I spent Tuesday with the loan service of a group of limb-fitting clinics. It lends powered hands to people who have lost a hand, for a few months each, then checks the hand and passes it on. Borrowers are still learning, so the hands get dropped, knocked and overloaded. The service wants its own type: a myoelectric prosthetic hand, right side, medium adult size, 250 a year. It is a premium product.

What they need:
- Four fingers and a thumb, each bending under its own power. The thumb also swings under power, by 90° or more, from beside the index finger to opposite the fingers.
- Open to shut in 1.5 s with nothing in the hand.
- A tip pinch of 10.8 N (1.1 kg) on any digit, half that on the little finger. A grip must hold without draining the battery.
- 90 kg hung from the hand, and 32 kg from one bent finger close to its root.
- A wrist that the wearer sets with the other hand: all round in turning, and at least 25° each way in bending.
- A thumb pushed against a door frame must not break its drive.
- A damaged digit exchanged at the clinic's bench within ten minutes, without soldering.
- At most 700 g, 250 mm from the socket's end to the open fingertips, 90 mm across the palm without the thumb, and 60 mm across the heel, so that their glove goes on. The glove keeps dirt out.

What it fits: their forearm sockets take a 34.5 mm coupling with a ball groove 5.3 mm above its lower end and ten keys for a 38 mm castellated ring. It must come off without tools. An 11 mm coaxial connector brings 7.4 V at 5 A at most, and two electrode signals. Battery and electrodes stay in the socket.

Electromagnetic compatibility is to IEC 60601-1-2.

The designer's answer:

**What a borrowed hand has to take**

Three loads size the hand. The 90 kg is 883 N, pulling the knuckles away from the wrist. The 32 kg is 314 N; taken 15 mm from the knuckle's pivot, it tries to open the finger with 314 × 0.015 = 4.7 N m. The pinch sizes the motors. A finger's pad lies 80 mm from the knuckle and 35 mm from the middle joint. If the middle joint curls with the knuckle, one motor feeds both levers: 10.8 N × (80 + 1.03 × 35) mm = 1.25 N m.

**Motors in the fingers, not in the palm**

Four 10 mm motors would fit side by side in a 90 mm palm, pulling the fingers by cords. But the thumb's drive, the frame and the board need that room, and exchanging a finger would mean setting its cord again. So each digit carries its own motor in its first segment and comes off as a unit. A 10 × 35 mm gearmotor fits in the 42 to 45 mm between knuckle and middle joint; the little finger has a 29 mm one. The fingers stand 19.2 mm apart, and the covers come to 79 mm across.

**A knuckle that holds without current**

The coreless motor gives 3 mN m at its 0.9 A limit. Through a 64:1 planetary head and a mitre pair alone that is 0.13 N m, and the grip would run back when the current stops. I add a single-start worm that walks round a fixed 25-tooth wheel, 1600:1 in all. With 0.73, 0.92 and 0.3 for the three stages' efficiencies, the knuckle gets 0.97 N m, and 1.33 N m in short pulses of 1.24 A. A pulse should therefore reach the full pinch, and the worm then hold it. Its lead angle is atan(2.2 / (π × 8)) = 5°, so it locks when friction exceeds about 0.08.

The 4.7 N m puts 4.7 / 0.0088 = 534 N on the wheel's teeth, or 105 MPa in shear if one tooth takes it over its full 4 mm. The wheel is phosphor bronze with teeth 0.17 mm thicker than half a pitch; the hardened steel worm gives up the room.

**Curling the fingertip**

A rigid link could bend the middle joint, but it would pass every knock on a half-bent tip back to the worm. I use a 0.7 mm aramid braid instead, anchored in the fixed wheel and led past a roller into the tip. The tip can fold further when pushed, and a coil spring straightens it. On a straight finger it passes about 4 mm from the middle joint, so at full pinch it pulls 10.8 × 35 / 4 = 95 N. If something blocks only the tip's curl, a whole pulse can go into the braid. That is worst on an open finger, where it passes about 4.4 mm from the knuckle's pivot: 1.3 N m / 4.4 mm = 300 N, shared by two strands of 500 N each; the loss at their knot is to be tested. The thumb's tip is pinned at 12°.

**Swinging the thumb from a narrow heel**

The thumb turns on an axis leaning 10° back. A 35 mm gearmotor in line with its worm would end 35 mm from the hand's centre, outside even a 60 mm heel. So the drive is folded: a 16:1 head lies in line with the worm, the motor lies above it, and a 4:1 spur box joins them. The ratio is again 1600:1.

A pinch pushed wholly sideways on the open thumb asks 10.8 N × 94 mm = 1.02 N m, and the drive peaks at 1.05 N m. The wheel is clamped on its spigot by a disc spring and slips at 700 N × 2 faces × 0.16 × 5.4 mm = 1.2 N m. A door frame then turns the thumb, not the worm. A Hall sensor reads a magnet on the thumb frame, so the angle is still known after a slip. A pin in a slot stops the swing after 100°.

**A wrist set by the other hand**

The 90 kg hangs in the hooked fingers, about 100 mm beyond the wrist's pivot and 15 mm in front of it. With the wrist bent 30°, it pulls up to 100 × sin 30° + 15 × cos 30° = 63 mm beside that pivot: 883 × 0.063 = 56 N m one way, and 33 N m the other. A friction joint of 12.5 mm radius would need 4.5 kN of friction, too much to release by hand. A sprung slide with a bolt in one of three notches holds by shape. The weakest place is the lip under a notch. It takes the 33 N m as 4.0 kN over 7.2 × 2.1 mm, or 265 MPa in shear. Slide and rocker are quenched and tempered steel.

Below it, the coupling clicks every 15°. Twenty balls hold the hand in the socket. A full turn either way screws a cam ring 1.5 mm off them and frees the hand.

**The load path and how it is made**

Chassis parts are milled from 7075 aluminium; 250 a year pays for no casting tools. Inside corners follow the cutters. The knuckle bar sits on the palm frame's ribs. The load pulls 25.5 mm in front of the frame's plate, and the one M3 tie screw stands 11.5 mm in front. It could see 883 × 25.5 / 11.5 = 1.96 kN, or 389 MPa, so it must be class 8.8 or better. Three M2.5 screws help it.

The digits' housings and forks and the palm's covers are sintered nylon, which gives the tendon's and motor's channels without tooling. Pin holes are printed 0.05 mm small and drilled in a jig. Tips are moulded in TPU for grip. Wheels are hobbed; bushes and headed pins are turned.

**Wires past moving joints**

The harness passes through the rocker just in front of the wrist's pivot, where it moves least. In each digit two 0.8 mm cores run close round the spindle to spring contacts under the knuckle, which meet a pad in the digit's seat. The board limits the motors to 4 × 0.9 + 0.55 + 0.5 = 4.65 A. Pulsing all six together would take 4 × 1.24 + 0.76 + 0.69 = 6.41 A, more than the supply gives. So the controller has to pulse one motor at a time with the others off, while their worms hold. A slide switch at the heel of the palm turns the drives off.

**Building and mending it**

Digits, coupling, and the chassis with the thumb's drive are built apart. The chassis is pinned to the wrist, the digits go in with one M3 screw each, and the back and palm covers close last. To exchange a finger, the clinic takes off the back cover (three screws), then the digit's screw; for the thumb, the palm cover (one screw) instead.

**Check against the brief**

- Separate digits and thumb swing: met, six motors and 100°.
- Closing time: 90° at 75°/s is 1.2 s, running free on the full 7.4 V and without the glove; to be tested with the glove on, which slows the fingers. The thumb's whole swing, 100° at 50°/s, takes 2 s.
- Pinch: to be tested, and in pulses only. On a straight finger the cord's levers make the curl 4.4 / 4 = 1.1, which needs 10.8 × (80 + 1.1 × 35) mm = 1.28 of 1.3 N m, and the little finger 0.6 of 0.7 N m, before friction in the cord. If that takes the rest, a stronger gearmotor is needed. 
- Holding without current: to be tested, with grease and vibration. If the worm runs back, its lead must shrink.
- 90 kg: to be tested. With the wrist bent, the coupling's hub bearings, 9 mm apart, see 56 / 0.009 = 6.2 kN each on an aluminium hub. Over the lower one's 14 × 1 mm that is 443 MPa, near the hub's yield of about 500 MPa; it must become taller, or the hub steel. I estimate that the notch's lip, which takes the 33 N m, gives way at 43 N m.
- 32 kg on a finger: to be tested, wheel teeth first.
- Wrist: met, all round in 15° clicks, and locked at 0 and 30° each way.
- Forced thumb: not met in bending; the swing is to be tested, as the slip torque hangs on friction. The clutch guards only the swing; a blow that bends the thumb goes to its worm and wheel. Before any hand goes out on loan, the thumb's bending drive must get a slip clutch too; the model still lacks it. It must hold the 1.33 N m of a pulse. Clamped between the knuckle's present cheeks, the wheel would need 1.33 N m / (2 faces × 0.16 × 2.6 mm) = 1.6 kN. Larger faces, their spring, and teeth for a wheel that has slipped round have still to be worked out.
- Drops and knocks: not shown. The fingertips fold, but no clutch guards the fingers' knuckles; what blow they stand has to be worked out.
- Digit exchange: no soldering; the time is to be tested.
- Mass: met on paper. My budget is 570 g, and the parts add up to about 600 g, against 700 g.
- Size: met, 222 mm long, 79 mm across the palm, 54.5 mm across the heel.
- Supply: not shown yet. With 0.1 A for the electronics, the continuous limits come to 4.65 + 0.1 = 4.75 A, and a pulse to 1.24 + 0.1 = 1.34 A; both rest on the controller's program, which isn't in the model yet, and the limits' tolerance must fit in the 5% left.
- Socket: built to the given sizes; a real socket should be measured before tolerances are fixed. Release needs no tools. The four-pole connector also takes both electrode signals.
- IEC 60601-1-2: to be tested. Only the thumb rotator's motor has a suppression capacitor; the other five need theirs first.
- Cost: not costed.

Two more weak spots. Nothing is sealed, so a torn glove lets dirt into the gears; the service has still to be asked whether it can recall such hands. The rotator's gearhead sees 0.14 N m in a pulse, and a large digit's 0.19 N m. All six are therefore all-steel ones rated for 0.2 N m in short use, which leaves the large digits hardly any reserve; their life at that torque must be settled before release.

design.py (build123d, millimetres) builds the pieces and their assembly, and ends with product, the parts list, where each made piece names the folder of its shop programs. Its other words: bodies: what moves as one, the first standing still; joins: how the copies of a body hold; joints: a tree, each at 0 in the pose drawn; holds_by: the pair that keeps a setting, or hand, or load; stops: copies that meet at the end of a range; couples: gears, screws, belts and cables; followers: pushed along until they touch; springs: their two ends; cables: drawn only; order: each copy with the way it comes from, and how far; show: about six seconds of the product at work; stands: false if it is held, hung or bolted down; mounted: what a wall, door or bench holds; part_of: the larger machine; yearly: how many are made in a year; spec: the ratings, loads, sizes and flows of such a product; drives: what moves each axis; tools: tool points with their payload; unit: two parts of one bought reducer or screw. Part 1 of 4:

FILE: design.py
"""Myoelectric prosthetic right hand: five worm-driven digits, a powered thumb rotator, a three-position wrist and a quick disconnect."""
import functools
from bisect import bisect
from collections import namedtuple
from itertools import accumulate
from math import acos, atan2, copysign, cos, degrees, exp, hypot, pi, radians, sin, sqrt, tan

from build123d import *


X, Y, Z = Vector(1, 0, 0), Vector(0, 1, 0), Vector(0, 0, 1)
SIDES = (1, -1)
PRESS, TIGHT, PLAY = 0.02, 0.01, 0.03  # on the diameter: interference of bronze and brass, that of dowels, and running or bonding clearance
PITCH = {1.6: 0.35, 2: 0.4, 2.5: 0.45, 3: 0.5, 4: 0.7, 5: 0.8, 6: 0.5, 11: 0.5, 16: 1.5}  # M6, on the motors, M11 and M16 are fine threads
SINK = 2.26  # countersink over screw diameter
LOCATOR_D, LOCATOR_L, LOCATOR_SLIP = 2, 6, 2.1  # the pins that locate the chassis parts: tight in one, free in the next
ALLOY, STAINLESS, STEEL, BRONZE, NYLON = "aluminium 7075-T6", "stainless steel 303", "alloy steel 42CrMo4", "phosphor bronze", "PA12"

# Quick wrist disconnect, to the sizes of the usual prosthetic socket adapter
COUPLING_D, CAGE_H, CAGE_STEP = 34.5, 7.3, (0.15, 2.4)
BALLS, BALL_D, BALL_R, BALL_Z, BALL_POCKET, POCKET_R = 20, 3.5, 15.9, 5.3, 3.969, 15.7
CASTLE_Z, RING_TOP, CASTLE_D, CASTLE_ROOT, CASTLES = 10.7, 13.3, 38, 36, 10
BODY_D, BODY_Z, BODY_TOP, BODY_TAPER, BODY_NOTCH = 36.4, 13.4, 21.3, (1.5, 2.5), (-36, 1.7, 17.5)  # notch: angle, radius, floor
HUB_D, HUB_PLAY, HUB_END, CLIP_Z, CLIP_D, CLIP_T, CLIP_W, CLIP_ROOM = 14, 0.08, 0, 1.1, 13.4, 1, 1.1, 25.6  # groove to DIN 471
CAM_ROOM, CAM_THREAD, CAM_H, CAM_BAND, CAM_RAMP, CAM_EDGE, CAM_TRAVEL = 28.5, 16, 4, 0.6, 0.5, 0.3, 1.5
RING_BORE, RING_MOUTH = 16.1, 0.3  # the lock ring passes over the cam's thread, and bears on the plain hub above it
KEY_D, KEY_R, KEY_Z = 2.5, 11.3, 2.1
CLICKS, CLICK_R, CLICK_ANGLES, DETENT_BORE, DETENT_SPRING_D, DETENT_WIRE = 24, 14.1, (52.5, 82.5, 127.5), 3.6, 3.4, 0.6
COAX_D, COAX_SEAT, WELL_R = 11, 15.2, 8.5

# Flexion wrist
WRIST_D, BASE_TOP, COVER_TOP, WRIST_Z, WRIST_SWING = 36, 24, 29, 35, 30
WRIST_STOP = WRIST_SWING + 1.5  # the stops lie a little past the outer notches, so that the bolt always finds them
EAR_X, EAR_Y = (6.5, 9.4), 5.5
ROCKER_D, ROCKER_Z, ROCKER_R, ROCKER_HALF, LUG_X = 33, 38.3, 7.5, 6.3, (9.6, 12)
BLADE_R, BLADE_HALF, BLADE_EDGE, NOTCH_Y, NOTCH_PLAY = 12.5, 3.6, -92, 6.7, 0.05
BLADE_PLAY, BLADE_WAY = 0.5, 8  # on each side of the blade in the slide's window, and the back of its way through the base
BOLT_HALF, BOLT_Y, BAR_Y, TAIL_Y, WING_HALF, WING_Y, WING_R = 5, 7.3, 9.7, 12.4, 8.3, 6.2, 4.5
SLIDE_T, SLIDE_TRAVEL, SLIDE_SHOULDER, SLIDE_PLAY, WINDOW_Y = 2.3, 4, -15.5, 0.15, 6.9
BUTTON_HALF, BUTTON_Z, BUTTON_T, BUTTON_OUT, BUTTON_HOLES = 9.4, 17, 2, 5, (5, 22)
LOCK_SPRING_D, LOCK_SPRING_X = 2.2, 8.05
PIN_D, WIRE_Y, SLEEVE_D, SLEEVE_BORE, HARNESS_D, HARNESS_WAY = 3, -4.6, 4.2, 3, 2.7, -11.8  # the last is the front of the harness's way through base, slide and cover
WRIST_SCREWS, BASE_PINS, PLATE_PINS = [(i * 12.2, j * 6.5) for i in SIDES for j in SIDES], [(s * 14.9, 0) for s in SIDES], [(s * 13.5, -4) for s in SIDES]
ROCKER_SCREWS = [(i * 6.9, j * 11.7) for i in SIDES for j in SIDES]

# Chassis
PLATE_D, PLATE_X, PLATE_Z, PLATFORM_Z, DECK = 45, -2, 40, 42.5, 48.5
LOBE_X0, LOBE_X1, LOBE_Y, LOBE_R = 4, 30, -22.5, 13
FRAME_Y, FRAME_BACK, FOOT_Y, FOOT_Z, RELIEF_Y, RELIEF_Z = 10.5, 13, 16, 57, 10.8, 53.5
RIB_X, ARCH_Y, ARCH_Z, PALM_SCREW = (-2.5, 3.3), -8, 68, (1, -12.3, 72.5)
TIE_SCREW, TIE_SEAT, BRACKET_Z = (0.4, -1), 107, 93
FRAME_SCREWS, FRAME_PINS = [(-12, 13.3), (12, 13.3), (1, -12.3)], [(s * 3.3, 13.3) for s in SIDES]
BAR_SCREWS = [(-20, 101), (-0.8, 105.5), (18.4, 109.2)]
BRIDGE_X, BRIDGE_SCREWS, BRIDGE_PINS = (6.5, 28), [(8.7, 99.5), (25.3, 99.5)], [(12.5, 99.5), (21.5, 99.5)]
BACK_SCREWS, HEEL_SCREW = [(26, 108), (-27.5, 101)], (0, 19.4, 45.5)
BOARD_Y, BOARD_Z, BOARD_T = 14.5, 80, 1.2
BOARD_OUTLINE = [(-16, -21.5, 2), (16, -21.5, 2), (22, -4, 6), (25, 16, 2), (-28, 16, 2), (-23, -4, 6)]
BOARD_HOLES = [(-19.5, 2), (18.5, 2), (0, -16.3)]
MOTOR_PLUGS = {"index": (-21.5, 12), "middle": (-10.5, 12), "ring": (10.5, 12), "little": (18, 12), "thumb": (-9, -15.5), "rotator": (-16.5, -8)}
HARNESS_PLUG, SWITCH_PLUG, THUMB_SENSOR = (9.6, -5.5), (9.5, -15.5), (-17, 13.3)

# Digits. Their frame stands on the knuckle's pivot: x along it, y to the back, z along the first segment.
Finger = namedtuple("Finger", "x z size flexed")
INDEX_X, FINGER_PITCH = 28, 19.2
FINGERS = {n: Finger(INDEX_X - k * FINGER_PITCH, *row) for k, (n, *row) in enumerate([("index", 135, 6, 103), ("middle", 137.5, 6, 108), ("ring", 132.5, 5, 105), ("little", 128, 2, 106)])}
DIGITS = [*FINGERS, "thumb"]
SEGMENT = {6: 45, 5: 42, 2: 38}  # knuckle to middle joint, by digit size
MOTOR_LENGTH, END_ROOM, TAG_ROOM = {6: 35, 5: 35, 2: 29}, 0.5, 1.4
KNUCKLE_Y, DIGIT_RANGE, CURLED, TENDON_RATIO = 1, (20, 110), 91, 1.03
HALF, FACE_Y, BACK_Y, BASE_Z, BEVEL = 7.3, -8.5, 5.5, -22.5, 2.5  # knuckle block
MOUNT_H, WEB_Y, DIGIT_SCREW_Z, HEAD_SINK = 9, -4.5, -26.8, 1.6
TONGUE_W, TONGUE_T, TONGUE_Y, TONGUE_L, THUMB_TONGUE_L = 7, 5, -2.8, 7.5, 2.5
CHEEK_X, POCKET_X, POCKET_Y, POCKET_Z, EAR_R = 3.5, 6.05, -3.6, -18.2, 4.1
ANCHOR, ANCHOR_SEAT = (-5.3, -5.3), 5.9
MOTOR_Y, MOTOR_D, NOSE_D, NOSE_L, SHAFT_D = 15, 10, 6, 3, 3
CARRIER_HALF, SEAM = 5.85, (2, 3.2)
SPIGOT_R, SPIGOT_Z, COLLAR_Z, TAB_Y, TAB_Z, NOSE_END = 5.9, 7, 9, 2.7, 6.4, 5.4
HOUSING_SCREW = (4.2, 5.2)
CORE_D, CORE_X, CORE_WAY, CORE_FLOOR = 0.8, 4.95, (6.9, 10.3), -7.3  # a motor's core and its way down each side of the carrier
CORE_MOUTH = -11  # that way's floor falls toward the knuckle's duct
DUCT_X, DUCT_TOP, DUCT_DEPTH = 2.7, -8, 1.1  # its way on through the knuckle
CONTACT_Y, CONTACT_T, PAD_H = 3.5, 3.4, 2.2
HOOD_WALL, HOOD_END, HOOD_EDGE, TAIL_Z, HOOD_SCREW_Y = 1, -20.9, 3.3, -19.4, 6.05
TUBE_R, RIDGE_Y, RIDGE_HALF, JOINT_Y, HEAD_HALF, HEAD_R = 6.5, 6.9, 2.8, 13, 5.9, 8.1
# About the middle joint
JOINT_PIN_D, PIVOT_HEAD, CROSS_PIN_D, WIRE_PIN_D, ROLLER_AT, ROLLER_D, ROLLER_L, LUG_HALF = 3, (5, 0.5), 1.5, 1, (-6, -9.5), 2.8, 3.6, 4
SPRING_ROOT, SPRING_END, SPRING_PIN_D, SPRING_D, SPRING_WIRE, SLOT_HALF = (3.5, 5.5), (2.1, 20.8), 0.8, 2.2, 0.25, 1.4
EYE_R, EYE_HALF = 3.05, 5.3  # the housing's eye round the joint pin
TENDON_D, TENDON_PIN, TENDON_HALF, TENDON_GROOVE, CLAMP_Y, RIB_HALF, RIB_R = 0.7, (-2.6, 4.5), 1.7, (-2.9, -2.7), -0.8, 4.5, 1.9
FORK_HALF, FORK_R, FORK_Z, TIP_SCREWS, TIP_SEAT = 7.5, 5.9, 10, [(-0.8, 13.5), (-0.8, 18)], 5.3
THUMB_BEND, THUMB_PINS = 12, [(-1.4, 3.8), (2.8, 4.2)]
THUMB_RIB = 4.7  # the cheeks' ribs reach this far past the joint pin
# Rows: z, half width, palm side, back, fullness
FORK_ROWS = [(-6.5, FORK_HALF, -5.7, 5.9, 6), (-1, FORK_HALF, -5.7, 5.9, 6), (3, 7.4, -5.5, 6, 5.5), (7, 6.8, -5.1, 6, 4), (FORK_Z, 5.8, -4.8, 5.9, 2.8)]
FINGERTIP_ROWS = [(FORK_Z, 5.7, -4.8, 5.9, 2.8), (16, 5.2, -4.6, 5.3, 2.8), (22, 5.1, -4.9, 4.4, 2.8), (27, 5.1, -5.8, 3.3, 2.6), (29, 4.7, -6.5, 1.6, 2.5),
                  (31, 4.6, -7.3, 0.3, 2.4), (35, 4.6, -9.2, -1.6, 2.4), (39, 4.4, -10.6, -3.6, 2.3), (41.3, 3.2, -10.2, -5.4, 2.1), (42.4, 1.2, -8.8, -7, 2)]
LITTLE_SHORTER = 3.5
THUMB_TIP_ROWS = [(FORK_Z, 5.7, -4.8, 5.9, 2.8), (16, 5.3, -4.6, 5.7, 2.8), (22, 5.2, -4.2, 5.6, 2.8), (25.5, 5.3, -4, 5.6, 2.7), (27.5, 5.4, -3.9, 4.3, 2.6),
                  (32, 5.5, -3.3, 4.5, 2.5), (36, 4.8, -0.6, 5.2, 2.4), (38.4, 3.2, 2.2, 5.5, 2.2), (39.2, 1.3, 3.8, 5.1, 2)]
PEG_ROWS = [(FORK_Z, 3.2, -3.6, 5), (14.5, 3.1, -3.5, 4.4), (24, 3, -3.1, 2.8)]  # the fork's peg in the tip
PEG_END = PEG_ROWS[-1][0]

# Worm stage, the same in the digits and the rotator
MODULE, WHEEL_TEETH, HELIX, BACKLASH, WHEEL_W, DRUM_R = 0.7, 25, 5, 0.03, 4, 6.4
THICKER = 0.2  # the bronze teeth are this much thicker than half a pitch, and the steel worm's thread as much thinner
WORM_PITCH_D, WORM_LEAD, WORM_L, PRESSURE = 8, 2.2, 7.5, 20
WHEEL_R = MODULE * WHEEL_TEETH / cos(radians(HELIX)) / 2
WORM_Z = -round(WHEEL_R + WORM_PITCH_D / 2, 1)
BUSH_D, BUSH_L, FLANGE_D, FLANGE_T, SUPPORT_Y, SUPPORT_TOP, WALL_Z = 4.5, 1.9, 5.6, 0.5, 4.3, 7.8, -5.2
MITRE_MODULE, MITRE_TEETH, MITRE_BACK, FLAT_X, WORM_SHAFT_L, WORM_PIN_Z = 0.4, 16, 7, 1, 18, 2.7

# Thumb rotator. Its frame: z up the leaning axis, x toward the thumb.
ROTATOR_AT, LEAN, THUMB_SWING = (17, -9, DECK), 10, 100
THUMB_AT, SEAT_TILT, THUMB_FLEXED = (17.4, 0, 31.5), 10, 61
SEAT_BACK, POST_HALF, POST_Z, ARM_Z, BRIDGE_Z = -27.5, 4.25, 9.5, (45.4, 48.6), (51, 54.5)
SPOT_Z, JOURNAL_D, THRUST_Z, RWHEEL_Z, RWHEEL_W, SEAT_D, STUB_D, STUB_Z, STUB_PIN_Z = -1.1, 4, 0.3, 2.05, 3, 5, 3.5, 13.6, 11.4
CLUTCH_D, COLLAR_T, WASHER_T, WASHER_FLATS, DISC_H = 15, 1.05, 0.76, 4, 0.9
STOP_D, STOP_R, STOP_ANGLE, STOP_SLOT, STOP_DEPTH, MAGNET = 2.5, 6, 145, 2.7, 3.6, (6, 9, 2)
HOUSING_X, HOUSING_HALF, WORM_BORE, GEARHEAD_L, SWING_MOTOR_L = (0, 25), 6.25, 10, 10, 24
PLUG_D, PLUG_BOSS = 11, (18, 6.3)
SPUR_MODULE, PINION_TEETH, SPUR_TEETH, SPUR_W, LAY_D = 0.3, 12, 24, 1.5, 2.5
SPUR_SHIFT, INPUT_HUB_D, INPUT_L, INPUT_EDGE = 0.3, 4.2, 5.3, 0.3  # the lay pinion's teeth are shifted out, and the input wheel's as far in
SPUR_CENTRES = SPUR_MODULE * (PINION_TEETH + SPUR_TEETH) / 2
CASE_HALF, CASE_WALL, CASE_T, LID_T, LID_SCREWS = 5.4, 1.6, 5.4, 1.21, [(-3.9, -3.9), (3.7, 14.4)]
GUARD_T, GUARD_HALF, GUARD_Y, GUARD_SCREW_Y, GUARD_SCREW_D, GUARD_HOLE_D = 1.21, 8.1, (0.8, 9.8), 7.4, 1.8, 4.6
GUARD_Z = BASE_Z - 0.1 - GUARD_T
GUARD_CHEEK = [(GUARD_Y[1], -21), (18.8, -14.7, 3), (16.3, 0.6, 4.5), (-0.3, 0, 4.5), (GUARD_Y[0], -21)]
GUARD_HOLES = [(4, -17.8), (4, -11.3), (4, -4.8), (11, -11.8), (11, -4.8)]
CAP_TOP, CAP_RISE, CAP_WALL, CAP_BACK, CAP_SCREW, CAP_PEG = 58, 2.3, 1.3, -2.2, (7, -17.3), (25, -17.2)

# Covers. Rows: z, little-finger side, thumb side, depth, fullness
COVER_WALL, KNUCKLE_R, VALLEY, SECTIONS = 1.6, 25, (4.5, 3.4), 32
BACK_ROWS = [(PLATFORM_Z, -23.5, 24.2, 21.4, 2.9), (54, -23.7, 24.8, 21.8, 2.9), (75, -29.3, 29.3, 23.2, 3.2), (96, -35.8, 34.6, 24.8, 4.2),
             (110, -39.8, 38.2, 25.8, 5.6), (122, -40.1, 38.9, 26.1, 6.6), (138, -40, 38.7, 26, 6.8), (153, -39.4, 38, 26, 6.8)]
PALM_ROWS = [(PLATFORM_Z, -23.5, -2, 21.5, 2.05), (54, -23.7, -2, 21.3, 2.2), (64, -26.2, -2, 18.8, 2.4), (75, -29.3, -2, 15.4, 2.8), (88, -33.3, -2, 11.2, 3.6),
             (96, -35.8, -2, 9.3, 4.6), (104, -38.3, -2, 8.4, 5), (113, -39.9, -2, 8.2, 5)]
SWITCH_AT, SWITCH_TURN, SWITCH_SEAT, SWITCH_FLOOR, SWITCH_EARS, SWITCH_THROW, KNOB_H = (-2, 0, 55.5), 36, 15.8, 20.2, 7.3, 2.6, 6

# Frames of the parts as they stand
ROTATOR = Pos(ROTATOR_AT) * Rot(-LEAN, 0, 0)
SEAT = Pos(THUMB_AT) * Rot(0, SEAT_TILT, 0) * Plane((0, 0, 0), -Y, X).location
KNUCKLE = {**{n: Pos(f.x, KNUCKLE_Y, f.z) for n, f in FINGERS.items()}, "thumb": ROTATOR * SEAT}
FLEXED = {**{n: f.flexed for n, f in FINGERS.items()}, "thumb": THUMB_FLEXED}
SIZE = {**{n: f.size for n, f in FINGERS.items()}, "thumb": 6}
DIGIT = {n: KNUCKLE[n] * Rot(FLEXED[n], 0, 0) for n in DIGITS}
JOINT = {n: DIGIT[n] * Pos(0, JOINT_Y, SEGMENT[SIZE[n]]) for n in DIGITS}
TIP = {n: JOINT[n] * Rot(THUMB_BEND if n == "thumb" else CURLED, 0, 0) for n in DIGITS}
WORM_TURN = {n: Rot(0, 0, WHEEL_TEETH * (FLEXED[n] - 90)) for n in DIGITS}
WORM_AXIS = Plane((0, 0, WORM_Z), Z, Y).location
SWING_WORM = ROTATOR * Plane((0, -WORM_Z, RWHEEL_Z + RWHEEL_W / 2), -Y, X).location
DRIVE_Y, DRIVE_Z = SWING_WORM.position.Y, SWING_WORM.position.Z
TRANSFER = Plane((HOUSING_X[0] - GEARHEAD_L, DRIVE_Y, DRIVE_Z), -Y, -X).location
BOARD = Plane((0, BOARD_Y, BOARD_Z), -X, Y).location
SWITCH = Pos(SWITCH_AT) * Rot(0, 0, -SWITCH_TURN) * Plane.XZ.location


def spot(frame, *p):
    return (frame * Pos(*p)).position


def way(frame, *v):
    return spot(frame, *v) - frame.position


def facing(at, direction):
    """A place whose z points that way."""
    return Plane(at, z_dir=direction).location


def polar(r, angle):
    return r * cos(radians(angle)), r * sin(radians(angle))


def outline(corners):
    """A face through corners (x, y), or (x, y, radius) where they are rounded."""
    ends = []
    for before, here, after in zip([corners[-1], *corners], corners, [*corners[1:], corners[0]]):
        p = Vector(here[:2])
        if len(here) == 2:
            ends.append([p])
            continue
        a, b = (Vector(before[:2]) - p).normalized(), (Vector(after[:2]) - p).normalized()
        half = acos(a.dot(b)) / 2
        ends.append([p + a * (here[2] / tan(half)), p + (a + b).normalized() * (here[2] / sin(half) - here[2]), p + b * (here[2] / tan(half))])
    edges = []
    for here, after in zip(ends, [*ends[1:], ends[0]]):
        edges += [Edge.make_three_point_arc(*here)] if len(here) == 3 else []
        edges += [Edge.make_line(here[-1], after[0])] if (here[-1] - after[0]).length > 1e-5 else []
    return Face(Wire(edges))


def rect(x0, x1, y0, y1, *radius):
    return outline([(x0, y0, *radius), (x1, y0, *radius), (x1, y1, *radius), (x0, y1, *radius)])


def disc(r, x=0, y=0):
    return Face(Wire.make_circle(r, Plane((x, y, 0))))


def mirrored(right):
    """The corners of a right half, followed by those of the left."""
    return [*right, *((-c[0], *c[1:]) for c in reversed(right) if c[0])]


def along_x(face, x0, x1, mode=Mode.ADD):
    extrude(Plane.YZ.offset(x0) * face, x1 - x0, dir=X, mode=mode)


def along_y(face, y0, y1, mode=Mode.ADD):
    extrude(Plane.XZ.offset(-y0) * face, y1 - y0, dir=Y, mode=mode)


def along_z(face, z0, z1, mode=Mode.ADD):
    extrude(Plane.XY.offset(z0) * face, z1 - z0, dir=Z, mode=mode)


def both_sides(face, x0, x1, mode=Mode.ADD):
    along_x(face, x0, x1, mode)
    along_x(face, -x1, -x0, mode)


def turned(profile, mode=Mode.ADD):
    """Revolves corners (radius, z) about z."""
    revolve(Plane.XZ * outline(profile), Axis.Z, mode=mode)


CUT, KEEP = Mode.SUBTRACT, Mode.INTERSECT
# kind: drill, ream, tap or flat (a counterbore); mouth: diameter of the lead-in or countersink
Bore = namedtuple("Bore", "at way d depth kind mouth blind", defaults=("drill", 0, False))


def drill_depth(hole):
    return hole.depth + (2 * PITCH[hole.d] if hole.kind == "tap" and hole.blind else 0)


def bore(holes):
    for h in holes:
        r, core = h.d / 2, (h.d - PITCH[h.d]) / 2 if h.kind == "tap" else h.d / 2
        mouth = [(h.mouth / 2, 0), (r, h.mouth / 2 - r)] if h.mouth else [(r, 0)]
        below = [(core, h.depth), (core, drill_depth(h))] if h.kind == "tap" and h.blind else []
        end = drill_depth(h) + 0.6 * core * h.blind
        section = facing(h.at, h.way) * (Plane.XZ * outline([(0, 0), *mouth, (r, h.depth), *below, (0, end)]))
        revolve(section, Axis(h.at, h.way), mode=CUT)


def even(rows, count):
    """Rows at even steps, on curves that pass through the given ones and never overshoot them."""
    steps = [hypot(b[0] - a[0], max(abs(v - u) for u, v in zip(a[1:4], b[1:4]))) for a, b in zip(rows, rows[1:])]
    rates = [[(v - u) / h for u, v in zip(a, b)] for a, b, h in zip(rows, rows[1:], steps)]
    slopes = [rates[0], *([2 * p * q / (p + q) if p * q > 0 else 0 for p, q in zip(a, b)] for a, b in zip(rates, rates[1:])), rates[-1]]
    starts, out = [0, *accumulate(steps)], []
    for i in range(count):
        s = i * starts[-1] / (count - 1)
        k = min(bisect(starts, s) - 1, len(steps) - 1)
        t, h = (s - starts[k]) / steps[k], steps[k]
        out.append([(1 + 2 * t) * (1 - t) ** 2 * a + t * (1 - t) ** 2 * h * p + t * t * (3 - 2 * t) * b + t * t * (t - 1) * h * q
                    for a, b, p, q in zip(rows[k], rows[k + 1], slopes[k], slopes[k + 1])])
    return out


def oval(a, b, n, sweep, count):
    """Evenly spaced points on a superellipse, from +x through so many degrees."""
    power = lambda v: copysign(abs(v) ** (2 / n), v) if abs(v) > 1e-9 else 0
    fine = [(a * power(c), b * power(s)) for c, s in (polar(1, sweep * k / 720) for k in range(721))]
    run = [0, *accumulate(hypot(q[0] - p[0], q[1] - p[1]) for p, q in zip(fine, fine[1:]))]
    points = []
    for s in (run[-1] * k / count for k in range(count + 1)):
        i = min(bisect(run, s) - 1, 719)
        t = (s - run[i]) / (run[i + 1] - run[i])
        points.append(tuple(p + (q - p) * t for p, q in zip(fine[i], fine[i + 1])))
    return points


def flesh(rows, count):
    """A smooth solid along z through rows of a digit."""
    ring = lambda z, half, y0, y1, n: [Vector(x, y + (y0 + y1) / 2, z) for x, y in oval(half, (y1 - y0) / 2, n, 360, 20)[:-1]]
    return Solid.make_loft([Wire([Edge.make_spline(ring(*r), periodic=True, parameters=list(range(21)))]) for r in even(rows, count)])


def arch(points, y):
    """A cover's section: a smooth curve, closed by straight lines on the plane y."""
    a, b = points[0], points[-1]
    corners = [b, Vector(b.X, y, b.Z), Vector(a.X, y, a.Z), a]
    return Wire([Edge.make_spline(points, parameters=list(range(len(points)))), *(Edge.make_line(p, q) for p, q in zip(corners, corners[1:]))])


def teeth(module, count, helix=0, backlash=BACKLASH - THICKER, shift=0):
    """An involute gear's outline, with a tooth on +x."""
    pitch, slant = module * count / cos(radians(helix)) / 2, atan2(tan(radians(PRESSURE)), cos(radians(helix)))
    base, tip, root = pitch * cos(slant), pitch + (1 + shift) * module, pitch - (1.25 - shift) * module
    involute = lambda a: tan(a) - a
    half = lambda r: degrees((pi / 2 + 2 * shift * tan(radians(PRESSURE))) / count - backlash / 2 / pitch + involute(slant) - involute(acos(min(base / r, 1))))
    start, edges = max(base, root + 0.1 * module), []
    for a in (360 * k / count for k in range(count)):
        rise, fall = ([polar(r, a + s * half(r)) for r in (root, start, (start + tip) / 2, tip)] for s in (-1, 1))
        edges += [Edge.make_line(*rise[:2]), Edge.make_three_point_arc(*rise[1:]), Edge.make_line(rise[3], fall[3]), Edge.make_three_point_arc(*fall[:0:-1]),
                  Edge.make_line(fall[1], fall[0]), Edge.make_line(fall[0], polar(root, a + 360 / count - half(root)))]
    return Wire(edges)


def worm_teeth(width):
    """A worm wheel's right-handed teeth, centred on z = 0."""
    # The hob is fed across the face and can't be plunged, so the throat is bedded in by running the greased stage under load
    twist = degrees(width / 2 * tan(radians(HELIX)) / WHEEL_R)
    return Solid.make_loft([Pos(0, 0, s * width / 2) * Rot(0, 0, s * twist) * teeth(MODULE, WHEEL_TEETH, HELIX) for s in (-1, 1)], ruled=True)


def bush_profile(bore_d, d, length, flange_d, flange_t):
    """A flanged bush: the flange stands on z = 0, and the body is pressed in below it, which closes its bore by 0.01."""
    r, out = bore_d / 2, (d + PRESS) / 2
    return [(r, -length), (out - 0.2, -length), (out, 0.2 - length), (out, 0), (flange_d / 2, 0), (flange_d / 2, flange_t), (r + 0.15, flange_t), (r, flange_t - 0.15)]


def locator_hole(at, direction, depth, tight=False, blind=False):
    d = LOCATOR_D if tight else LOCATOR_SLIP
    return Bore(at, direction, d, depth, "drill", d + 0.4, blind)


def arc_slot(r, width, first, last):
    """A slot with round ends, about the origin, from one angle up to another."""
    middle, out = (first + last) / 2, width / 2
    end = lambda a, s: Vector(polar(r, a)) + Vector(polar(out, a + 90 * s))
    return Face(Wire([*(Edge.make_three_point_arc(*(polar(r + s * out, a) for a in (first, middle, last))) for s in SIDES),
                      *(Edge.make_three_point_arc(polar(r + out, a), end(a, s), polar(r - out, a)) for a, s in zip((last, first), SIDES))]))


def revolved(profile):
    with BuildPart() as piece:
        turned(profile)
    return piece.part


# ---------------------------------------------------------------- quick disconnect

# The castellated ring and the cage stand still in the socket. As the hand is turned, its hub screws the cam ring along two keys;
# after a full turn either way the cam's band has left the balls, and they let the hand out.
# The hub turns in two greased bearings, 9 mm apart: the cage's floor below the cam ring, and the lock ring above it.
# Six sprung balls (12 N each) click round the lock ring every 15 degrees and hold 1.6 N m. Two more drop into the keys' holes, in the middle
# and half a turn from it, where the release begins: it takes 2 N m to pass there.
CAM_D, CAM_Z = 2 * BALL_R - BALL_D - 0.04, BALL_Z - CAM_BAND / 2 - CAM_EDGE
CAGE_FLOOR, RING_ROOF = CAM_Z - CAM_TRAVEL, CAM_Z + CAM_H + CAM_TRAVEL
WRIST_TURN = 360 * CAM_TRAVEL / PITCH[CAM_THREAD]
DETENTS = [*(polar(CLICK_R, a + half) for half in (0, 180) for a in CLICK_ANGLES), *((s * KEY_R, 0) for s in SIDES)]
DETENT_Z = RING_TOP + sqrt(BALL_D ** 2 - KEY_D ** 2) / 2 + 0.01
DETENT_LIFT, DETENT_SEAT = RING_TOP + BALL_D / 2 - DETENT_Z, DETENT_Z + sqrt(BALL_D ** 2 - (DETENT_SPRING_D - 2 * DETENT_WIRE) ** 2) / 2
DETENT_SPRING = (DETENT_SPRING_D, DETENT_WIRE, BODY_TOP - DETENT_SEAT)
CAGE_TOE = COUPLING_D / 2 - CAGE_STEP[0]
CAGE_PROFILE = [(CLIP_ROOM / 2, 0), (CAGE_TOE - 0.7, 0), (CAGE_TOE, 0.7), (CAGE_TOE, CAGE_STEP[1] - CAGE_STEP[0]), (COUPLING_D / 2, CAGE_STEP[1]), (COUPLING_D / 2, CAGE_H),
                (CAM_ROOM / 2, CAGE_H), (CAM_ROOM / 2, CAGE_FLOOR), (HUB_D / 2, CAGE_FLOOR), (HUB_D / 2, CLIP_Z + CLIP_T), (CLIP_ROOM / 2, CLIP_Z + CLIP_T)]
BALL_PLACES, POCKET_PLACES = ([polar(r, 360 * k / BALLS) for k in range(BALLS)] for r in (BALL_R, POCKET_R))
CAGE_HOLES = [Bore((s * KEY_R, 0, CAGE_FLOOR), -Z, KEY_D + 0.1, CAGE_FLOOR - CLIP_Z - CLIP_T) for s in SIDES]


def make_ball_cage():
    with BuildPart() as cage:
        turned(CAGE_PROFILE)
        r = BALL_POCKET / 2  # each pocket breaks through both walls by less than the ball is wide
        pocket = revolve(Plane.XZ * outline([(0, BALL_Z - r), (r, BALL_Z - r, r), (r, CAGE_H + 1), (0, CAGE_H + 1)]), Axis.Z, mode=Mode.PRIVATE)
        with PolarLocations(POCKET_R, BALLS):
            add(pocket, mode=CUT)
        bore(CAGE_HOLES)
    return cage.part


def cam_profile(stock=0.0):
    low, high = CAM_D / 2 - CAM_RAMP, CAM_D / 2 + stock
    return [(CAM_THREAD / 2, CAM_Z), (CAM_D / 2 - CAM_EDGE, CAM_Z), (high, BALL_Z - CAM_BAND / 2 + stock), (high, BALL_Z + CAM_BAND / 2 - stock), (low, BALL_Z + CAM_BAND / 2 + CAM_RAMP),
            (low, CAM_Z + CAM_H), (CAM_THREAD / 2, CAM_Z + CAM_H)]


CAM_HOLES = [Bore((s * KEY_R, 0, CAM_Z), Z, KEY_D + 0.2, CAM_H, mouth=KEY_D + 0.6) for s in SIDES]


def make_cam_ring():
    with BuildPart() as cam:
        turned(cam_profile())
        bore(CAM_HOLES)
    return cam.part


def lock_ring_profile(stock=0.0):
    r, mouth, lead = RING_BORE / 2 - stock, RING_BORE / 2 + RING_MOUTH, RING_MOUTH + stock
    return [(CAM_ROOM / 2, CAGE_H), (COUPLING_D / 2, CAGE_H), (COUPLING_D / 2, CASTLE_Z), (CASTLE_D / 2, CASTLE_Z), (CASTLE_D / 2, RING_TOP),
            (mouth, RING_TOP), (r, RING_TOP - lead), (r, RING_ROOF + lead), (mouth, RING_ROOF), (CAM_ROOM / 2, RING_ROOF, 0.5)]


LOCK_RING_HOLES = [*(Bore((s * KEY_R, 0, RING_TOP), -Z, KEY_D + 0.03, RING_TOP - RING_ROOF, "ream") for s in SIDES),  # the keys are bonded in after hardening
                   *(Bore((*polar(CLICK_R, 360 * (k + 0.5) / CLICKS), RING_TOP), -Z, KEY_D, 0.8, "flat") for k in range(CLICKS))]


def make_lock_ring():
    with BuildPart() as ring:
        turned(lock_ring_profile())
        for k in range(CASTLES):  # the gaps key into the socket's ring
            along_z(Rot(0, 0, 360 * k / CASTLES) * rect(CASTLE_ROOT / 2 - 0.2, CASTLE_D, -2.6, 2.6, 1.65), CASTLE_Z, RING_TOP, CUT)
        bore(LOCK_RING_HOLES)
    return ring.part


HUB_R, HUB_THREAD = (HUB_D - HUB_PLAY) / 2, (CAGE_FLOOR + 0.2, RING_ROOF + 0.4)
BODY_PROFILE = [(COAX_D / 2, HUB_END), (HUB_R - 0.2, HUB_END), (HUB_R, HUB_END + 0.2), (HUB_R, CLIP_Z), (CLIP_D / 2, CLIP_Z), (CLIP_D / 2, CLIP_Z + CLIP_W), (HUB_R, CLIP_Z + CLIP_W),
                (HUB_R, HUB_THREAD[0]), (CAM_THREAD / 2, HUB_THREAD[0] + 1), (CAM_THREAD / 2, BODY_Z),
                (BODY_D / 2, BODY_Z), (BODY_D / 2, BODY_TOP - BODY_TAPER[1]), (BODY_D / 2 - BODY_TAPER[0], BODY_TOP), (WELL_R + 0.3, BODY_TOP), (WELL_R, BODY_TOP - 0.3),
                (WELL_R, COAX_SEAT), (COAX_D / 2, COAX_SEAT)]
BODY_HOLES = [*(Bore((*p, BODY_TOP), -Z, 2.5, 5.2, "tap", 2.8, True) for p in WRIST_SCREWS), *(Bore((*p, BODY_TOP), -Z, DETENT_BORE, BODY_TOP - BODY_Z, mouth=3.9) for p in DETENTS),
              *(locator_hole((*p, BODY_TOP), -Z, 3.5, True, True) for p in BASE_PINS)]


def make_coupling_body():
    with BuildPart() as body:
        turned(BODY_PROFILE)
        angle, r, floor = BODY_NOTCH
        along_z(disc(r, *polar(BODY_D / 2 - 0.2, angle)), floor, BODY_TOP, CUT)
        bore(BODY_HOLES)
    return body.part


def make_detent_spring():
    return make_spring(*DETENT_SPRING)


# ---------------------------------------------------------------- flexion wrist

STOP_GAP = ROCKER_Z - WRIST_Z
SLIDE_TOP, BOLT_Z, BOLT_TOP = BASE_TOP + SLIDE_T, COVER_TOP - SLIDE_T, COVER_TOP
WRIST_BASE_HOLES = [*(Bore((*p, BASE_TOP), -Z, 2.7, BASE_TOP - BODY_TOP) for p in WRIST_SCREWS), Bore((EAR_X[1], 0, WRIST_Z), -X, PIN_D + PLAY, 2 * EAR_X[1], "ream", 3.5),
                    *(locator_hole((*p, BODY_TOP), Z, BASE_TOP - BODY_TOP) for p in BASE_PINS)]


def make_wrist_base():
    apex = WRIST_Z + STOP_GAP / cos(radians(WRIST_STOP))
    with BuildPart() as base:
        along_z(disc(WRIST_D / 2), BODY_TOP, BASE_TOP)
        along_z(rect(-4.4, 4.4, HARNESS_WAY + 0.3, BLADE_WAY, 3.2), BODY_TOP, BASE_TOP, CUT)
        # The ears' sloping shoulders stop the rocker
        both_sides(outline(mirrored([(EAR_Y, BASE_TOP), (EAR_Y, apex - EAR_Y * tan(radians(WRIST_STOP))), (0, apex, 4)])), *EAR_X)
        bore(WRIST_BASE_HOLES)
    return base.part


WRIST_COVER_PROFILE = [(0, BASE_TOP), (WRIST_D / 2, BASE_TOP), (WRIST_D / 2, COVER_TOP, 1.7), (0, COVER_TOP)]
WRIST_COVER_HOLES = [Bore((*p, COVER_TOP), -Z, 2.7, COVER_TOP - BASE_TOP) for p in WRIST_SCREWS]


def make_wrist_cover():
    wide, tail, slot, end = EAR_X[1] + SLIDE_PLAY, WING_HALF + SLIDE_PLAY, BOLT_HALF + SLIDE_PLAY, TAIL_Y + SLIDE_TRAVEL
    with BuildPart() as cover:
        turned(WRIST_COVER_PROFILE)
        # The slide's channel, whose roof holds the bolt down by its wings; above it the window for ears and rocker, and the slots for bolt and harness
        along_z(rect(-wide, wide, -WRIST_D, WINDOW_Y, 1.65) + rect(-tail, tail, 0, end, WING_R), BASE_TOP, SLIDE_TOP + NOTCH_PLAY * 2, CUT)
        along_z(rect(-wide, wide, -WINDOW_Y, WINDOW_Y, 1.65) + rect(-slot, slot, 0, end, 2) + rect(-2.6, 2.6, HARNESS_WAY - 0.7, 0, 2.5), BASE_TOP, COVER_TOP, CUT)
        bore(WRIST_COVER_HOLES)
    return cover.part


BUTTON_R = BODY_D / 2
SLIDE_HOLES = [Bore((s * BUTTON_HOLES[0], -BUTTON_OUT - sqrt((BUTTON_R + BUTTON_T) ** 2 - BUTTON_HOLES[0] ** 2) - 0.3, BUTTON_HOLES[1]), Y, 2.2, BUTTON_T + 0.8) for s in SIDES]


def make_lock_slide():
    with BuildPart() as slide:
        along_z(outline(mirrored([(BUTTON_HALF, -30), (BUTTON_HALF, SLIDE_SHOULDER), (ROCKER_HALF, SLIDE_SHOULDER, 0.85), (ROCKER_HALF, WING_Y, 0.85), (WING_HALF, WING_Y),
                                  (WING_HALF, TAIL_Y, WING_R)])), BUTTON_Z, SLIDE_TOP)
        along_z(disc(BUTTON_R + BUTTON_T, 0, -BUTTON_OUT), BUTTON_Z, SLIDE_TOP, KEEP)
        along_z(disc(BUTTON_R, 0, -BUTTON_OUT), BUTTON_Z, BASE_TOP, CUT)
        # The bolt bridges the window's rear end. It lies flush with the cover's top, which leaves each notch a deep lip under it
        along_z(outline(mirrored([(BOLT_HALF, BOLT_Y), (BOLT_HALF, TAIL_Y, 2.1)])), SLIDE_TOP, BOLT_TOP)
        along_z(rect(-BLADE_HALF - BLADE_PLAY, BLADE_HALF + BLADE_PLAY, HARNESS_WAY - SLIDE_TRAVEL, BAR_Y, 0.85), BASE_TOP, BOLT_Z, CUT)
        bore(SLIDE_HOLES)
    return slide.part


ROCKER_HOLES = [*(Bore((*p, ROCKER_Z), Z, 2.7, PLATE_Z - ROCKER_Z, mouth=2.5 * SINK) for p in ROCKER_SCREWS), Bore((0, WIRE_Y, PLATE_Z), -Z, SLEEVE_D, 12.5),
                *(locator_hole((*p, PLATE_Z), -Z, PLATE_Z - ROCKER_Z) for p in PLATE_PINS),
                Bore((LUG_X[1], 0, WRIST_Z), -X, PIN_D, LUG_X[1] + ROCKER_HALF, "ream", 3.5), Bore((-LUG_X[1], 0, WRIST_Z), X, PIN_D, LUG_X[1] - LUG_X[0], "tap", 3.2)]


def make_rocker():
    cheek = lambda r: outline([(r, ROCKER_Z), (-r, ROCKER_Z), (-r, WRIST_Z - r, r), (r, WRIST_Z - r, r)])
    with BuildPart() as rocker:
        with BuildSketch(Plane.YZ.shift_origin((0, 0, WRIST_Z))):  # the blade, with a notch for each position; it ends behind the harness
            Circle(BLADE_R)
            add(outline([(0, 0), polar(30, BLADE_EDGE), polar(30, -60), (30, 0)]), mode=KEEP)
            add(rect(0, BLADE_R, 0, STOP_GAP))
            for turn in (-WRIST_SWING, 0, WRIST_SWING):
                add(Rot(0, 0, turn) * rect(NOTCH_Y, 15, BOLT_Z - WRIST_Z - NOTCH_PLAY, BOLT_TOP - WRIST_Z + NOTCH_PLAY, 0.85), mode=CUT)
        extrude(amount=BLADE_HALF, both=True)
        along_x(cheek(ROCKER_R), -ROCKER_HALF, ROCKER_HALF)
        root = BLADE_HALF + 2.5, ROCKER_R + 2.5  # a fillet between blade and cheek
        along_z(rect(-root[0], root[0], 0, root[1]) - [disc(2.5, s * root[0], root[1]) for s in SIDES], WRIST_Z, ROCKER_Z)
        both_sides(cheek(3.6), *LUG_X)
        along_z(disc(ROCKER_D / 2), ROCKER_Z, PLATE_Z)
        bore(ROCKER_HOLES)
    return rocker.part


PIN_THREAD, SLOT_W, SLOT_DEPTH = (-26.8, -21.4), 1.2, 1.2
WRIST_PIN_PROFILE = [(0, PIN_THREAD[0]), (1.1, PIN_THREAD[0]), ((PIN_D - PLAY) / 2, PIN_THREAD[0] + 0.4), ((PIN_D - PLAY) / 2, 0), (2.6, 0), (2.6, 3.3), (1.9, 4), (0, 4)]


def slotted(profile):
    """A turned screw with a slot for the driver."""
    top = profile[-1][1]
    with BuildPart() as screw:
        turned(profile)
        along_z(rect(-5, 5, -SLOT_W / 2, SLOT_W / 2), top - SLOT_DEPTH, top, CUT)
    return screw.part


def make_wrist_pin():
    return slotted(WRIST_PIN_PROFILE)


def make_spring(outer, wire, length):
    return revolved([(outer / 2 - wire, 0), (outer / 2, 0), (outer / 2, length), (outer / 2 - wire, length)])


LOCK_SPRING = (LOCK_SPRING_D, 0.3, -EAR_Y - SLIDE_SHOULDER)


def make_lock_spring():
    return make_spring(*LOCK_SPRING)


# ---------------------------------------------------------------- chassis

WRIST_PLATE_PROFILE = [(0, PLATE_Z), (PLATE_D / 2 - 0.3, PLATE_Z), (PLATE_D / 2, PLATE_Z + 0.3), (PLATE_D / 2, PLATFORM_Z - 0.3), (PLATE_D / 2 - 0.3, PLATFORM_Z), (0, PLATFORM_Z)]
CAP_ACCESS = 4.1  # lets the rotator cover's screw out

WRIST_PLATE_HOLES = [Bore((x - PLATE_X, y, PLATFORM_Z), -Z, d, PLATFORM_Z - PLATE_Z, mouth=d + 0.4)
                     for x, y, d in [*((*p, 2.7) for p in ROCKER_SCREWS), *((*p, LOCATOR_D) for p in PLATE_PINS), (0, WIRE_Y, SLEEVE_D), (*CAP_SCREW, CAP_ACCESS)]]


def make_wrist_plate():
    with BuildPart() as plate:
        turned(WRIST_PLATE_PROFILE)
        bore(WRIST_PLATE_HOLES)
    return plate.part


DECK_T, HOUSING_TOP, HOUSING_BEVEL = DECK - PLATFORM_Z, DRIVE_Z + 5.65, 9.3  # the bevel: width and height from the axis, added
WORM_FLOOR = ROTATOR_AT[0] - SUPPORT_Y
PLATFORM_HOLES = [
    *(Bore((*p, PLATFORM_Z), Z, 2.5, DECK_T, "tap", 2.8) for p in ROCKER_SCREWS),
    *(Bore((*p, PLATFORM_Z), Z, 3.2, DECK_T, mouth=3 * SINK) for p in FRAME_SCREWS),
    Bore((0, WIRE_Y, PLATFORM_Z), Z, SLEEVE_D, DECK_T, mouth=SLEEVE_D + 0.5),
    *(locator_hole((*p, PLATFORM_Z), Z, 2.2, blind=True) for p in PLATE_PINS), *(locator_hole((*p, DECK), -Z, 3, True, True) for p in FRAME_PINS),
    Bore((*CAP_SCREW, PLATFORM_Z), Z, CAP_ACCESS, 2.5, "flat"), Bore((*CAP_SCREW, PLATFORM_Z + 2.5), Z, 2.2, DECK_T - 2.5), Bore((*CAP_PEG, DECK), -Z, 1.7, 2.5, blind=True),
    Bore(spot(ROTATOR, 0, 0, SPOT_Z), way(ROTATOR, 0, 0, -1), 6, 5.6, "ream", 6.4),
    # The gearhead's thread and the bush's seat are cut in line; then the worm's room with the plug's thread, and a hole to punch the drive pin out
    Bore((HOUSING_X[0], DRIVE_Y, DRIVE_Z), X, BUSH_D, WORM_FLOOR, "ream"), Bore((HOUSING_X[0], DRIVE_Y, DRIVE_Z), X, NOSE_D, 7, "tap", 6.3, True),
    Bore((HOUSING_X[1], DRIVE_Y, DRIVE_Z), -X, WORM_BORE, HOUSING_X[1] - WORM_FLOOR, "flat"), Bore((HOUSING_X[1], DRIVE_Y, DRIVE_Z), -X, PLUG_D, 4.6, "tap", blind=True),
    Bore((ROTATOR_AT[0] + WORM_PIN_Z, DRIVE_Y + HOUSING_HALF, DRIVE_Z), -Y, 1.1, 1.6),
    Bore(HEEL_SCREW, -Y, 2.5, 6, "tap", 2.8, True)]


def make_platform():
    back = DRIVE_Y + HOUSING_HALF
    with BuildPart() as platform:
        along_z(outline([(LOBE_X0, -19.2), (LOBE_X0, LOBE_Y, 0.8), (LOBE_X1, LOBE_Y, LOBE_R), (LOBE_X1, -4, 6), (HOUSING_X[1], DRIVE_Y - HOUSING_HALF), (HOUSING_X[1], back),
                         (20, back), (14, HEEL_SCREW[1], 12), (-20.7, HEEL_SCREW[1], 16), (-20.7, -19.2, 19)]), PLATFORM_Z, DECK)
        along_z(rect(0, LOBE_X0 + 1.8, LOBE_Y - 5, LOBE_Y + 1.2, 1.65), DECK - 2, DECK, CUT)  # a notch for prising the rotator's cover off
        # Worm housing, and the trough in which gearhead and transfer case lie
        for x, top in ((HOUSING_X[0], HOUSING_TOP - DRIVE_Z), PLUG_BOSS):
            along_x(Pos(DRIVE_Y, DRIVE_Z) * outline(mirrored([(HOUSING_HALF, DECK - DRIVE_Z), (HOUSING_HALF, HOUSING_BEVEL - HOUSING_HALF), (HOUSING_BEVEL - top, top)])), x, HOUSING_X[1])
        along_x(rect(DRIVE_Y - CASE_HALF - 0.1, DRIVE_Y + CASE_HALF + 0.1, DRIVE_Z - CASE_HALF - 0.1, DECK), -25, HOUSING_X[0], CUT)
        for r, z in ((6, SPOT_Z), (WHEEL_R + MODULE + 0.3, RWHEEL_Z - COLLAR_T - 0.3)):
            extrude(ROTATOR * Pos(0, 0, z) * disc(r), 12, mode=CUT)
        bore(PLATFORM_HOLES)
    return platform.part


BOARD_POSTS = [(-x, BOARD_Z + y) for x, y in BOARD_HOLES]
MOUNT_TOP = {n: f.z + BASE_Z for n, f in FINGERS.items()}
MOUNT_BOTTOM = {n: z - MOUNT_H for n, z in MOUNT_TOP.items()}
RIB_TOP = MOUNT_BOTTOM["ring"]
FRAME_HOLES = [
    Bore((*TIE_SCREW, RIB_TOP), -Z, 3, RIB_TOP - BRACKET_Z, "tap", 3.3), *(Bore((*p, DECK), Z, 3, 6.8, "tap", 3.3, True) for p in FRAME_SCREWS), Bore(PALM_SCREW, Y, 3, 6, "tap", 3.3, True),
    *(Bore((x, FRAME_BACK, z), -Y, d + 0.2, FRAME_BACK - FRAME_Y, mouth=d * SINK) for d, places in ((2.5, BAR_SCREWS), (2, BRIDGE_SCREWS)) for x, z in places),
    *(Bore((x, BOARD_Y, z), -Y, 2, BOARD_Y - FRAME_Y, "tap", 2.3) for x, z in BOARD_POSTS),
    *(locator_hole((*p, DECK), Z, 3.3, blind=True) for p in FRAME_PINS), *(locator_hole((x, FRAME_BACK, z), -Y, FRAME_BACK - FRAME_Y) for x, z in BRIDGE_PINS)]


def make_palm_frame():
    with BuildPart() as frame:
        along_y(outline([(-17, DECK), (17, DECK), (17, 58), (29, 90, 6), (29, 102.6, 1), (22.2, 102.6), (22.2, 112.4, 3), (14, 112.4, 3), (-23.4, 104.2, 3), (-23.4, 80, 6), (-17, 58)]), FRAME_Y, FRAME_BACK)
        # Windows for the board's plugs and the thumb's leads, and the slots below the bridge
        for window in (rect(-16, -3.3, 68, 96, 2.5), rect(7, 15.6, 60, 88, 2.5), rect(5.2, 8.6, 89.5, 96, 1.65), rect(23.4, 26.8, 89.5, 96, 1.65)):
            along_y(window, FRAME_Y, FRAME_BACK, CUT)
        along_y(rect(-15, 15, DECK, FOOT_Z + 0.9), FRAME_BACK, FOOT_Y)
        along_y(rect(-20, 20, DECK, RELIEF_Z), FRAME_Y, RELIEF_Y, CUT)  # the foot stands clear of the worm housing
        for x, z in BOARD_POSTS:
            along_y(disc(2.3, x, z), FRAME_BACK, BOARD_Y)
        # The middle rib arches over the rotator's drive; both ribs carry the knuckle bar, and a bracket ties it down against a carried load
        along_x(outline([(-16.2, DECK), (ARCH_Y, DECK), (ARCH_Y, ARCH_Z), (FRAME_Y, ARCH_Z), (FRAME_Y, RIB_TOP), (WEB_Y, RIB_TOP), (WEB_Y, BRACKET_Z), (1, BRACKET_Z), (1, 77),
                         (PALM_SCREW[1], 77), (PALM_SCREW[1], 60), (-16.2, 60)]), *RIB_X)
        along_x(rect(1, FRAME_Y, 87.5, MOUNT_BOTTOM["little"]), -21, -18.5)
        bore(FRAME_HOLES)
    return frame.part


def block_section():
    """Across a knuckle block: square behind, bevelled toward the palm."""
    return mirrored([(HALF - BEVEL, FACE_Y), (HALF, FACE_Y + BEVEL), (HALF, BACK_Y)])


def tongue(play=0.0):
    return rect(-TONGUE_W / 2 - play, TONGUE_W / 2 + play, TONGUE_Y - TONGUE_T / 2, TONGUE_Y + TONGUE_T / 2 + 2 * play, 1.7)


def pad_outline(back=CONTACT_Y + CONTACT_T / 2, play=0.0):
    """The two-pole contact pad behind a tongue's pocket, or the slot in which it lies."""
    return rect(-DUCT_X + 0.03 - play, DUCT_X - 0.03 + play, CONTACT_Y - CONTACT_T / 2 - play, back + play, 1.65)


MOUNT_BEVEL = 0.9
BAR_HOLES = [
    Bore((*TIE_SCREW, TIE_SEAT), -Z, 3.2, TIE_SEAT - RIB_TOP),
    *(h for f in FINGERS.values() for h in (Bore((f.x, KNUCKLE_Y + FACE_Y, f.z + DIGIT_SCREW_Z), Y, 6.2, HEAD_SINK, "flat"),
                                            Bore((f.x, KNUCKLE_Y + FACE_Y + HEAD_SINK, f.z + DIGIT_SCREW_Z), Y, 3.2, 2))),
    *(Bore((x, FRAME_Y, z), -Y, 2.5, 6.2, "tap", 2.8, True) for x, z in BAR_SCREWS), *(Bore((x, FRAME_Y, z), -Y, 2.5, 5.2, "tap", 2.8, True) for x, z in BACK_SCREWS)]


def make_knuckle_bar():
    with BuildPart() as bar:
        for n, f in FINGERS.items():
            along_z(Pos(f.x, KNUCKLE_Y) * outline(block_section()), MOUNT_BOTTOM[n], MOUNT_TOP[n])
            along_z(rect(max(f.x - HALF, -31), min(f.x + HALF, 31), KNUCKLE_Y + BACK_Y, FRAME_Y), MOUNT_BOTTOM[n], MOUNT_TOP[n])
        for a, b in zip(DIGITS[:3], DIGITS[1:4]):
            bottom = MOUNT_BOTTOM["middle"] if a == "index" else MOUNT_BOTTOM[b]
            along_z(rect(FINGERS[b].x + HALF, FINGERS[a].x - HALF, WEB_Y, FRAME_Y), bottom, min(MOUNT_TOP[a], MOUNT_TOP[b]))
        along_z(rect(*RIB_X, WEB_Y, FRAME_Y), RIB_TOP, TIE_SEAT)
        edge, z = FINGERS["little"].x - HALF, MOUNT_BOTTOM["little"]
        along_y(outline([(edge - 1, z), (edge + 2.9, z), (edge, z + MOUNT_H - 0.5), (edge - 1, z + MOUNT_H - 0.5)]), -10, 12, CUT)
        for n, f in FINGERS.items():
            along_z(Pos(f.x, KNUCKLE_Y) * tongue(0.04), MOUNT_TOP[n] - TONGUE_L - 0.2, MOUNT_TOP[n], CUT)
            along_z(Pos(f.x, KNUCKLE_Y) * pad_outline(FRAME_BACK, PLAY), MOUNT_TOP[n] - PAD_H, MOUNT_TOP[n], CUT)
            along_x(Pos(KNUCKLE_Y + FACE_Y, MOUNT_BOTTOM[n]) * outline([(0, 0), (MOUNT_BEVEL, 0), (0, MOUNT_BEVEL)]), f.x - HALF, f.x + HALF, CUT)
        along_z(disc(2.9, *TIE_SCREW), TIE_SEAT, MOUNT_TOP["middle"], CUT)
        bore(BAR_HOLES)
    return bar.part


def make_control_board():
    with BuildPart() as board:
        along_z(outline(BOARD_OUTLINE), 0, BOARD_T)
        bore([Bore((*p, 0), Z, 2.2, BOARD_T) for p in BOARD_HOLES])
    return board.part


# ---------------------------------------------------------------- thumb rotator

def make_rotator_wheel():
    with BuildPart() as wheel:
        add(worm_teeth(RWHEEL_W))
        bore([Bore((0, 0, RWHEEL_W / 2), -Z, SEAT_D + PLAY, RWHEEL_W, mouth=5.6)])
    return wheel.part


# Slip clutch: a disc spring, two thirds pressed (700 N), clamps the wheel between the spigot's collar and a keyed washer. It slips at 1.2 N m:
# over the motor's stall and the thumb's rated load, so only when the thumb is forced round by hand
CLUTCH_Z = RWHEEL_Z + RWHEEL_W
SPIGOT_PROFILE = [(0, -4.6), (1.7, -4.6), ((JOURNAL_D - PLAY) / 2, -4.3), ((JOURNAL_D - PLAY) / 2, THRUST_Z), (5.5, THRUST_Z), (5.5, RWHEEL_Z - COLLAR_T), (CLUTCH_D / 2, RWHEEL_Z - COLLAR_T),
                  (CLUTCH_D / 2, RWHEEL_Z), (SEAT_D / 2, RWHEEL_Z), (SEAT_D / 2, POST_Z - 0.5), (2, POST_Z), ((STUB_D - PLAY) / 2, POST_Z), ((STUB_D - PLAY) / 2, STUB_Z - 0.3), (1.4, STUB_Z), (0, STUB_Z)]
SPIGOT_THREAD, FLATS_Z = (POST_Z, CLUTCH_Z + 0.1), CLUTCH_Z - 0.3
SPIGOT_HOLE = Bore((STUB_D / 2, 0, STUB_PIN_Z), -X, CROSS_PIN_D, STUB_D)  # for the pin that drives the thumb frame


def make_spigot():
    with BuildPart() as spigot:
        turned(SPIGOT_PROFILE)
        for s in SIDES:
            along_z(Rot(0, 0, 90 - 90 * s) * rect(WASHER_FLATS / 2, 3, -3, 3), FLATS_Z, POST_Z, CUT)
        bore([SPIGOT_HOLE])
    return spigot.part


def washer_outline():
    return disc(CLUTCH_D / 2) - (disc(SEAT_D / 2 + 0.05) & rect(-WASHER_FLATS / 2 - 0.05, WASHER_FLATS / 2 + 0.05, -3, 3))


def make_clutch_washer():
    with BuildPart() as washer:
        along_z(washer_outline(), 0, WASHER_T)
    return washer.part


SPIGOT_BUSH_PROFILE = bush_profile(JOURNAL_D, 6, 3.8, 9, THRUST_Z - SPOT_Z)
PIVOT_BUSH_PROFILE = bush_profile(PIN_D, BUSH_D, ARM_Z[1] - ARM_Z[0], MAGNET[0] - 0.05, BRIDGE_Z[0] - ARM_Z[1] - 0.1)
BUSH_BORE = SHAFT_D + PLAY
WORM_BUSH_PROFILE = bush_profile(BUSH_BORE, BUSH_D, BUSH_L, FLANGE_D, FLANGE_T)
PLUG_L = HOUSING_X[1] - ROTATOR_AT[0] - SUPPORT_Y
# The plug is screwed home on the worm, backed off a sixth of a turn for its end float, and locked
PLUG_THREAD = (-1.3, -PLUG_L)
PLUG_PROFILE = [(BUSH_BORE / 2, -PLUG_L), (PLUG_D / 2, -PLUG_L), (PLUG_D / 2, -1.9), (PLUG_D / 2 - 1.3, -0.6), (FLANGE_D / 2, -0.6), (FLANGE_D / 2, FLANGE_T), (BUSH_BORE / 2, FLANGE_T)]
PLUG_HOLES = [Bore((*polar(3.3, a), -PLUG_L), Z, 1.2, 1.5, blind=True) for a in (0, 180)]


def make_spigot_bush():
    return revolved(SPIGOT_BUSH_PROFILE)


def make_pivot_bush():
    return revolved(PIVOT_BUSH_PROFILE)


def make_worm_bush():
    return revolved(WORM_BUSH_PROFILE)


def make_worm_plug():
    with BuildPart() as plug:
        turned(PLUG_PROFILE)
        bore(PLUG_HOLES)
    return plug.part


PIVOT_TOP, PIVOT_THREAD = BRIDGE_Z[1] + 2.5, (BRIDGE_Z[0], BRIDGE_Z[1] - 1.1)
PIVOT_PROFILE = [(0, 44.4), (1.2, 44.4), ((PIN_D - PLAY) / 2, 44.7), ((PIN_D - PLAY) / 2, BRIDGE_Z[0]), (1.6, BRIDGE_Z[0]), (2, BRIDGE_Z[0] + 0.4), (2, PIVOT_THREAD[1]), (1.5, PIVOT_THREAD[1]),
                 (1.5, BRIDGE_Z[1]), (3.5, BRIDGE_Z[1]), (3.5, PIVOT_TOP - 0.5), (2.9, PIVOT_TOP), (0, PIVOT_TOP)]


def make_thumb_pivot():
    with BuildPart() as pivot:
        turned(PIVOT_PROFILE)
        with BuildSketch(Plane.XY.offset(BRIDGE_Z[1])):  # a hexagon for a 6 mm spanner
            Circle(5)
            RegularPolygon(2.96, 6, major_radius=False, mode=CUT)
        extrude(amount=PIVOT_TOP - BRIDGE_Z[1], mode=CUT)
    return pivot.part


BRIDGE_HOLES = [Bore(spot(ROTATOR, 0, 0, BRIDGE_Z[1]), way(ROTATOR, 0, 0, -1), 4, BRIDGE_Z[1] - BRIDGE_Z[0], "tap", 4.3),
                *(Bore((x, FRAME_Y, z), -Y, 2, 4.2, "tap", 2.3, True) for x, z in BRIDGE_SCREWS), *(locator_hole((x, FRAME_Y, z), -Y, 2.8, True, True) for x, z in BRIDGE_PINS)]


def make_thumb_bridge():
    side = lambda y, z: tuple(spot(ROTATOR, 0, y, z))[1:]
    with BuildPart() as bridge:
        along_x(outline([side(-5, BRIDGE_Z[0]), side(14, BRIDGE_Z[0]), (14, side(4, BRIDGE_Z[1])[1]), side(4, BRIDGE_Z[1]), side(-5, BRIDGE_Z[1])]), *BRIDGE_X)
        short = degrees(((STOP_SLOT - STOP_D) / 2 - 0.02) / STOP_R)  # the slot's ends stop the thumb frame's pin
        extrude(ROTATOR * Pos(0, 0, BRIDGE_Z[0]) * arc_slot(STOP_R, STOP_SLOT, STOP_ANGLE - THUMB_SWING + short, STOP_ANGLE - short), 6, dir=way(ROTATOR, Z), mode=CUT)
        along_y(rect(0, 40, 90, 110), FRAME_Y, 20, CUT)
        bore(BRIDGE_HOLES)
    return bridge.part
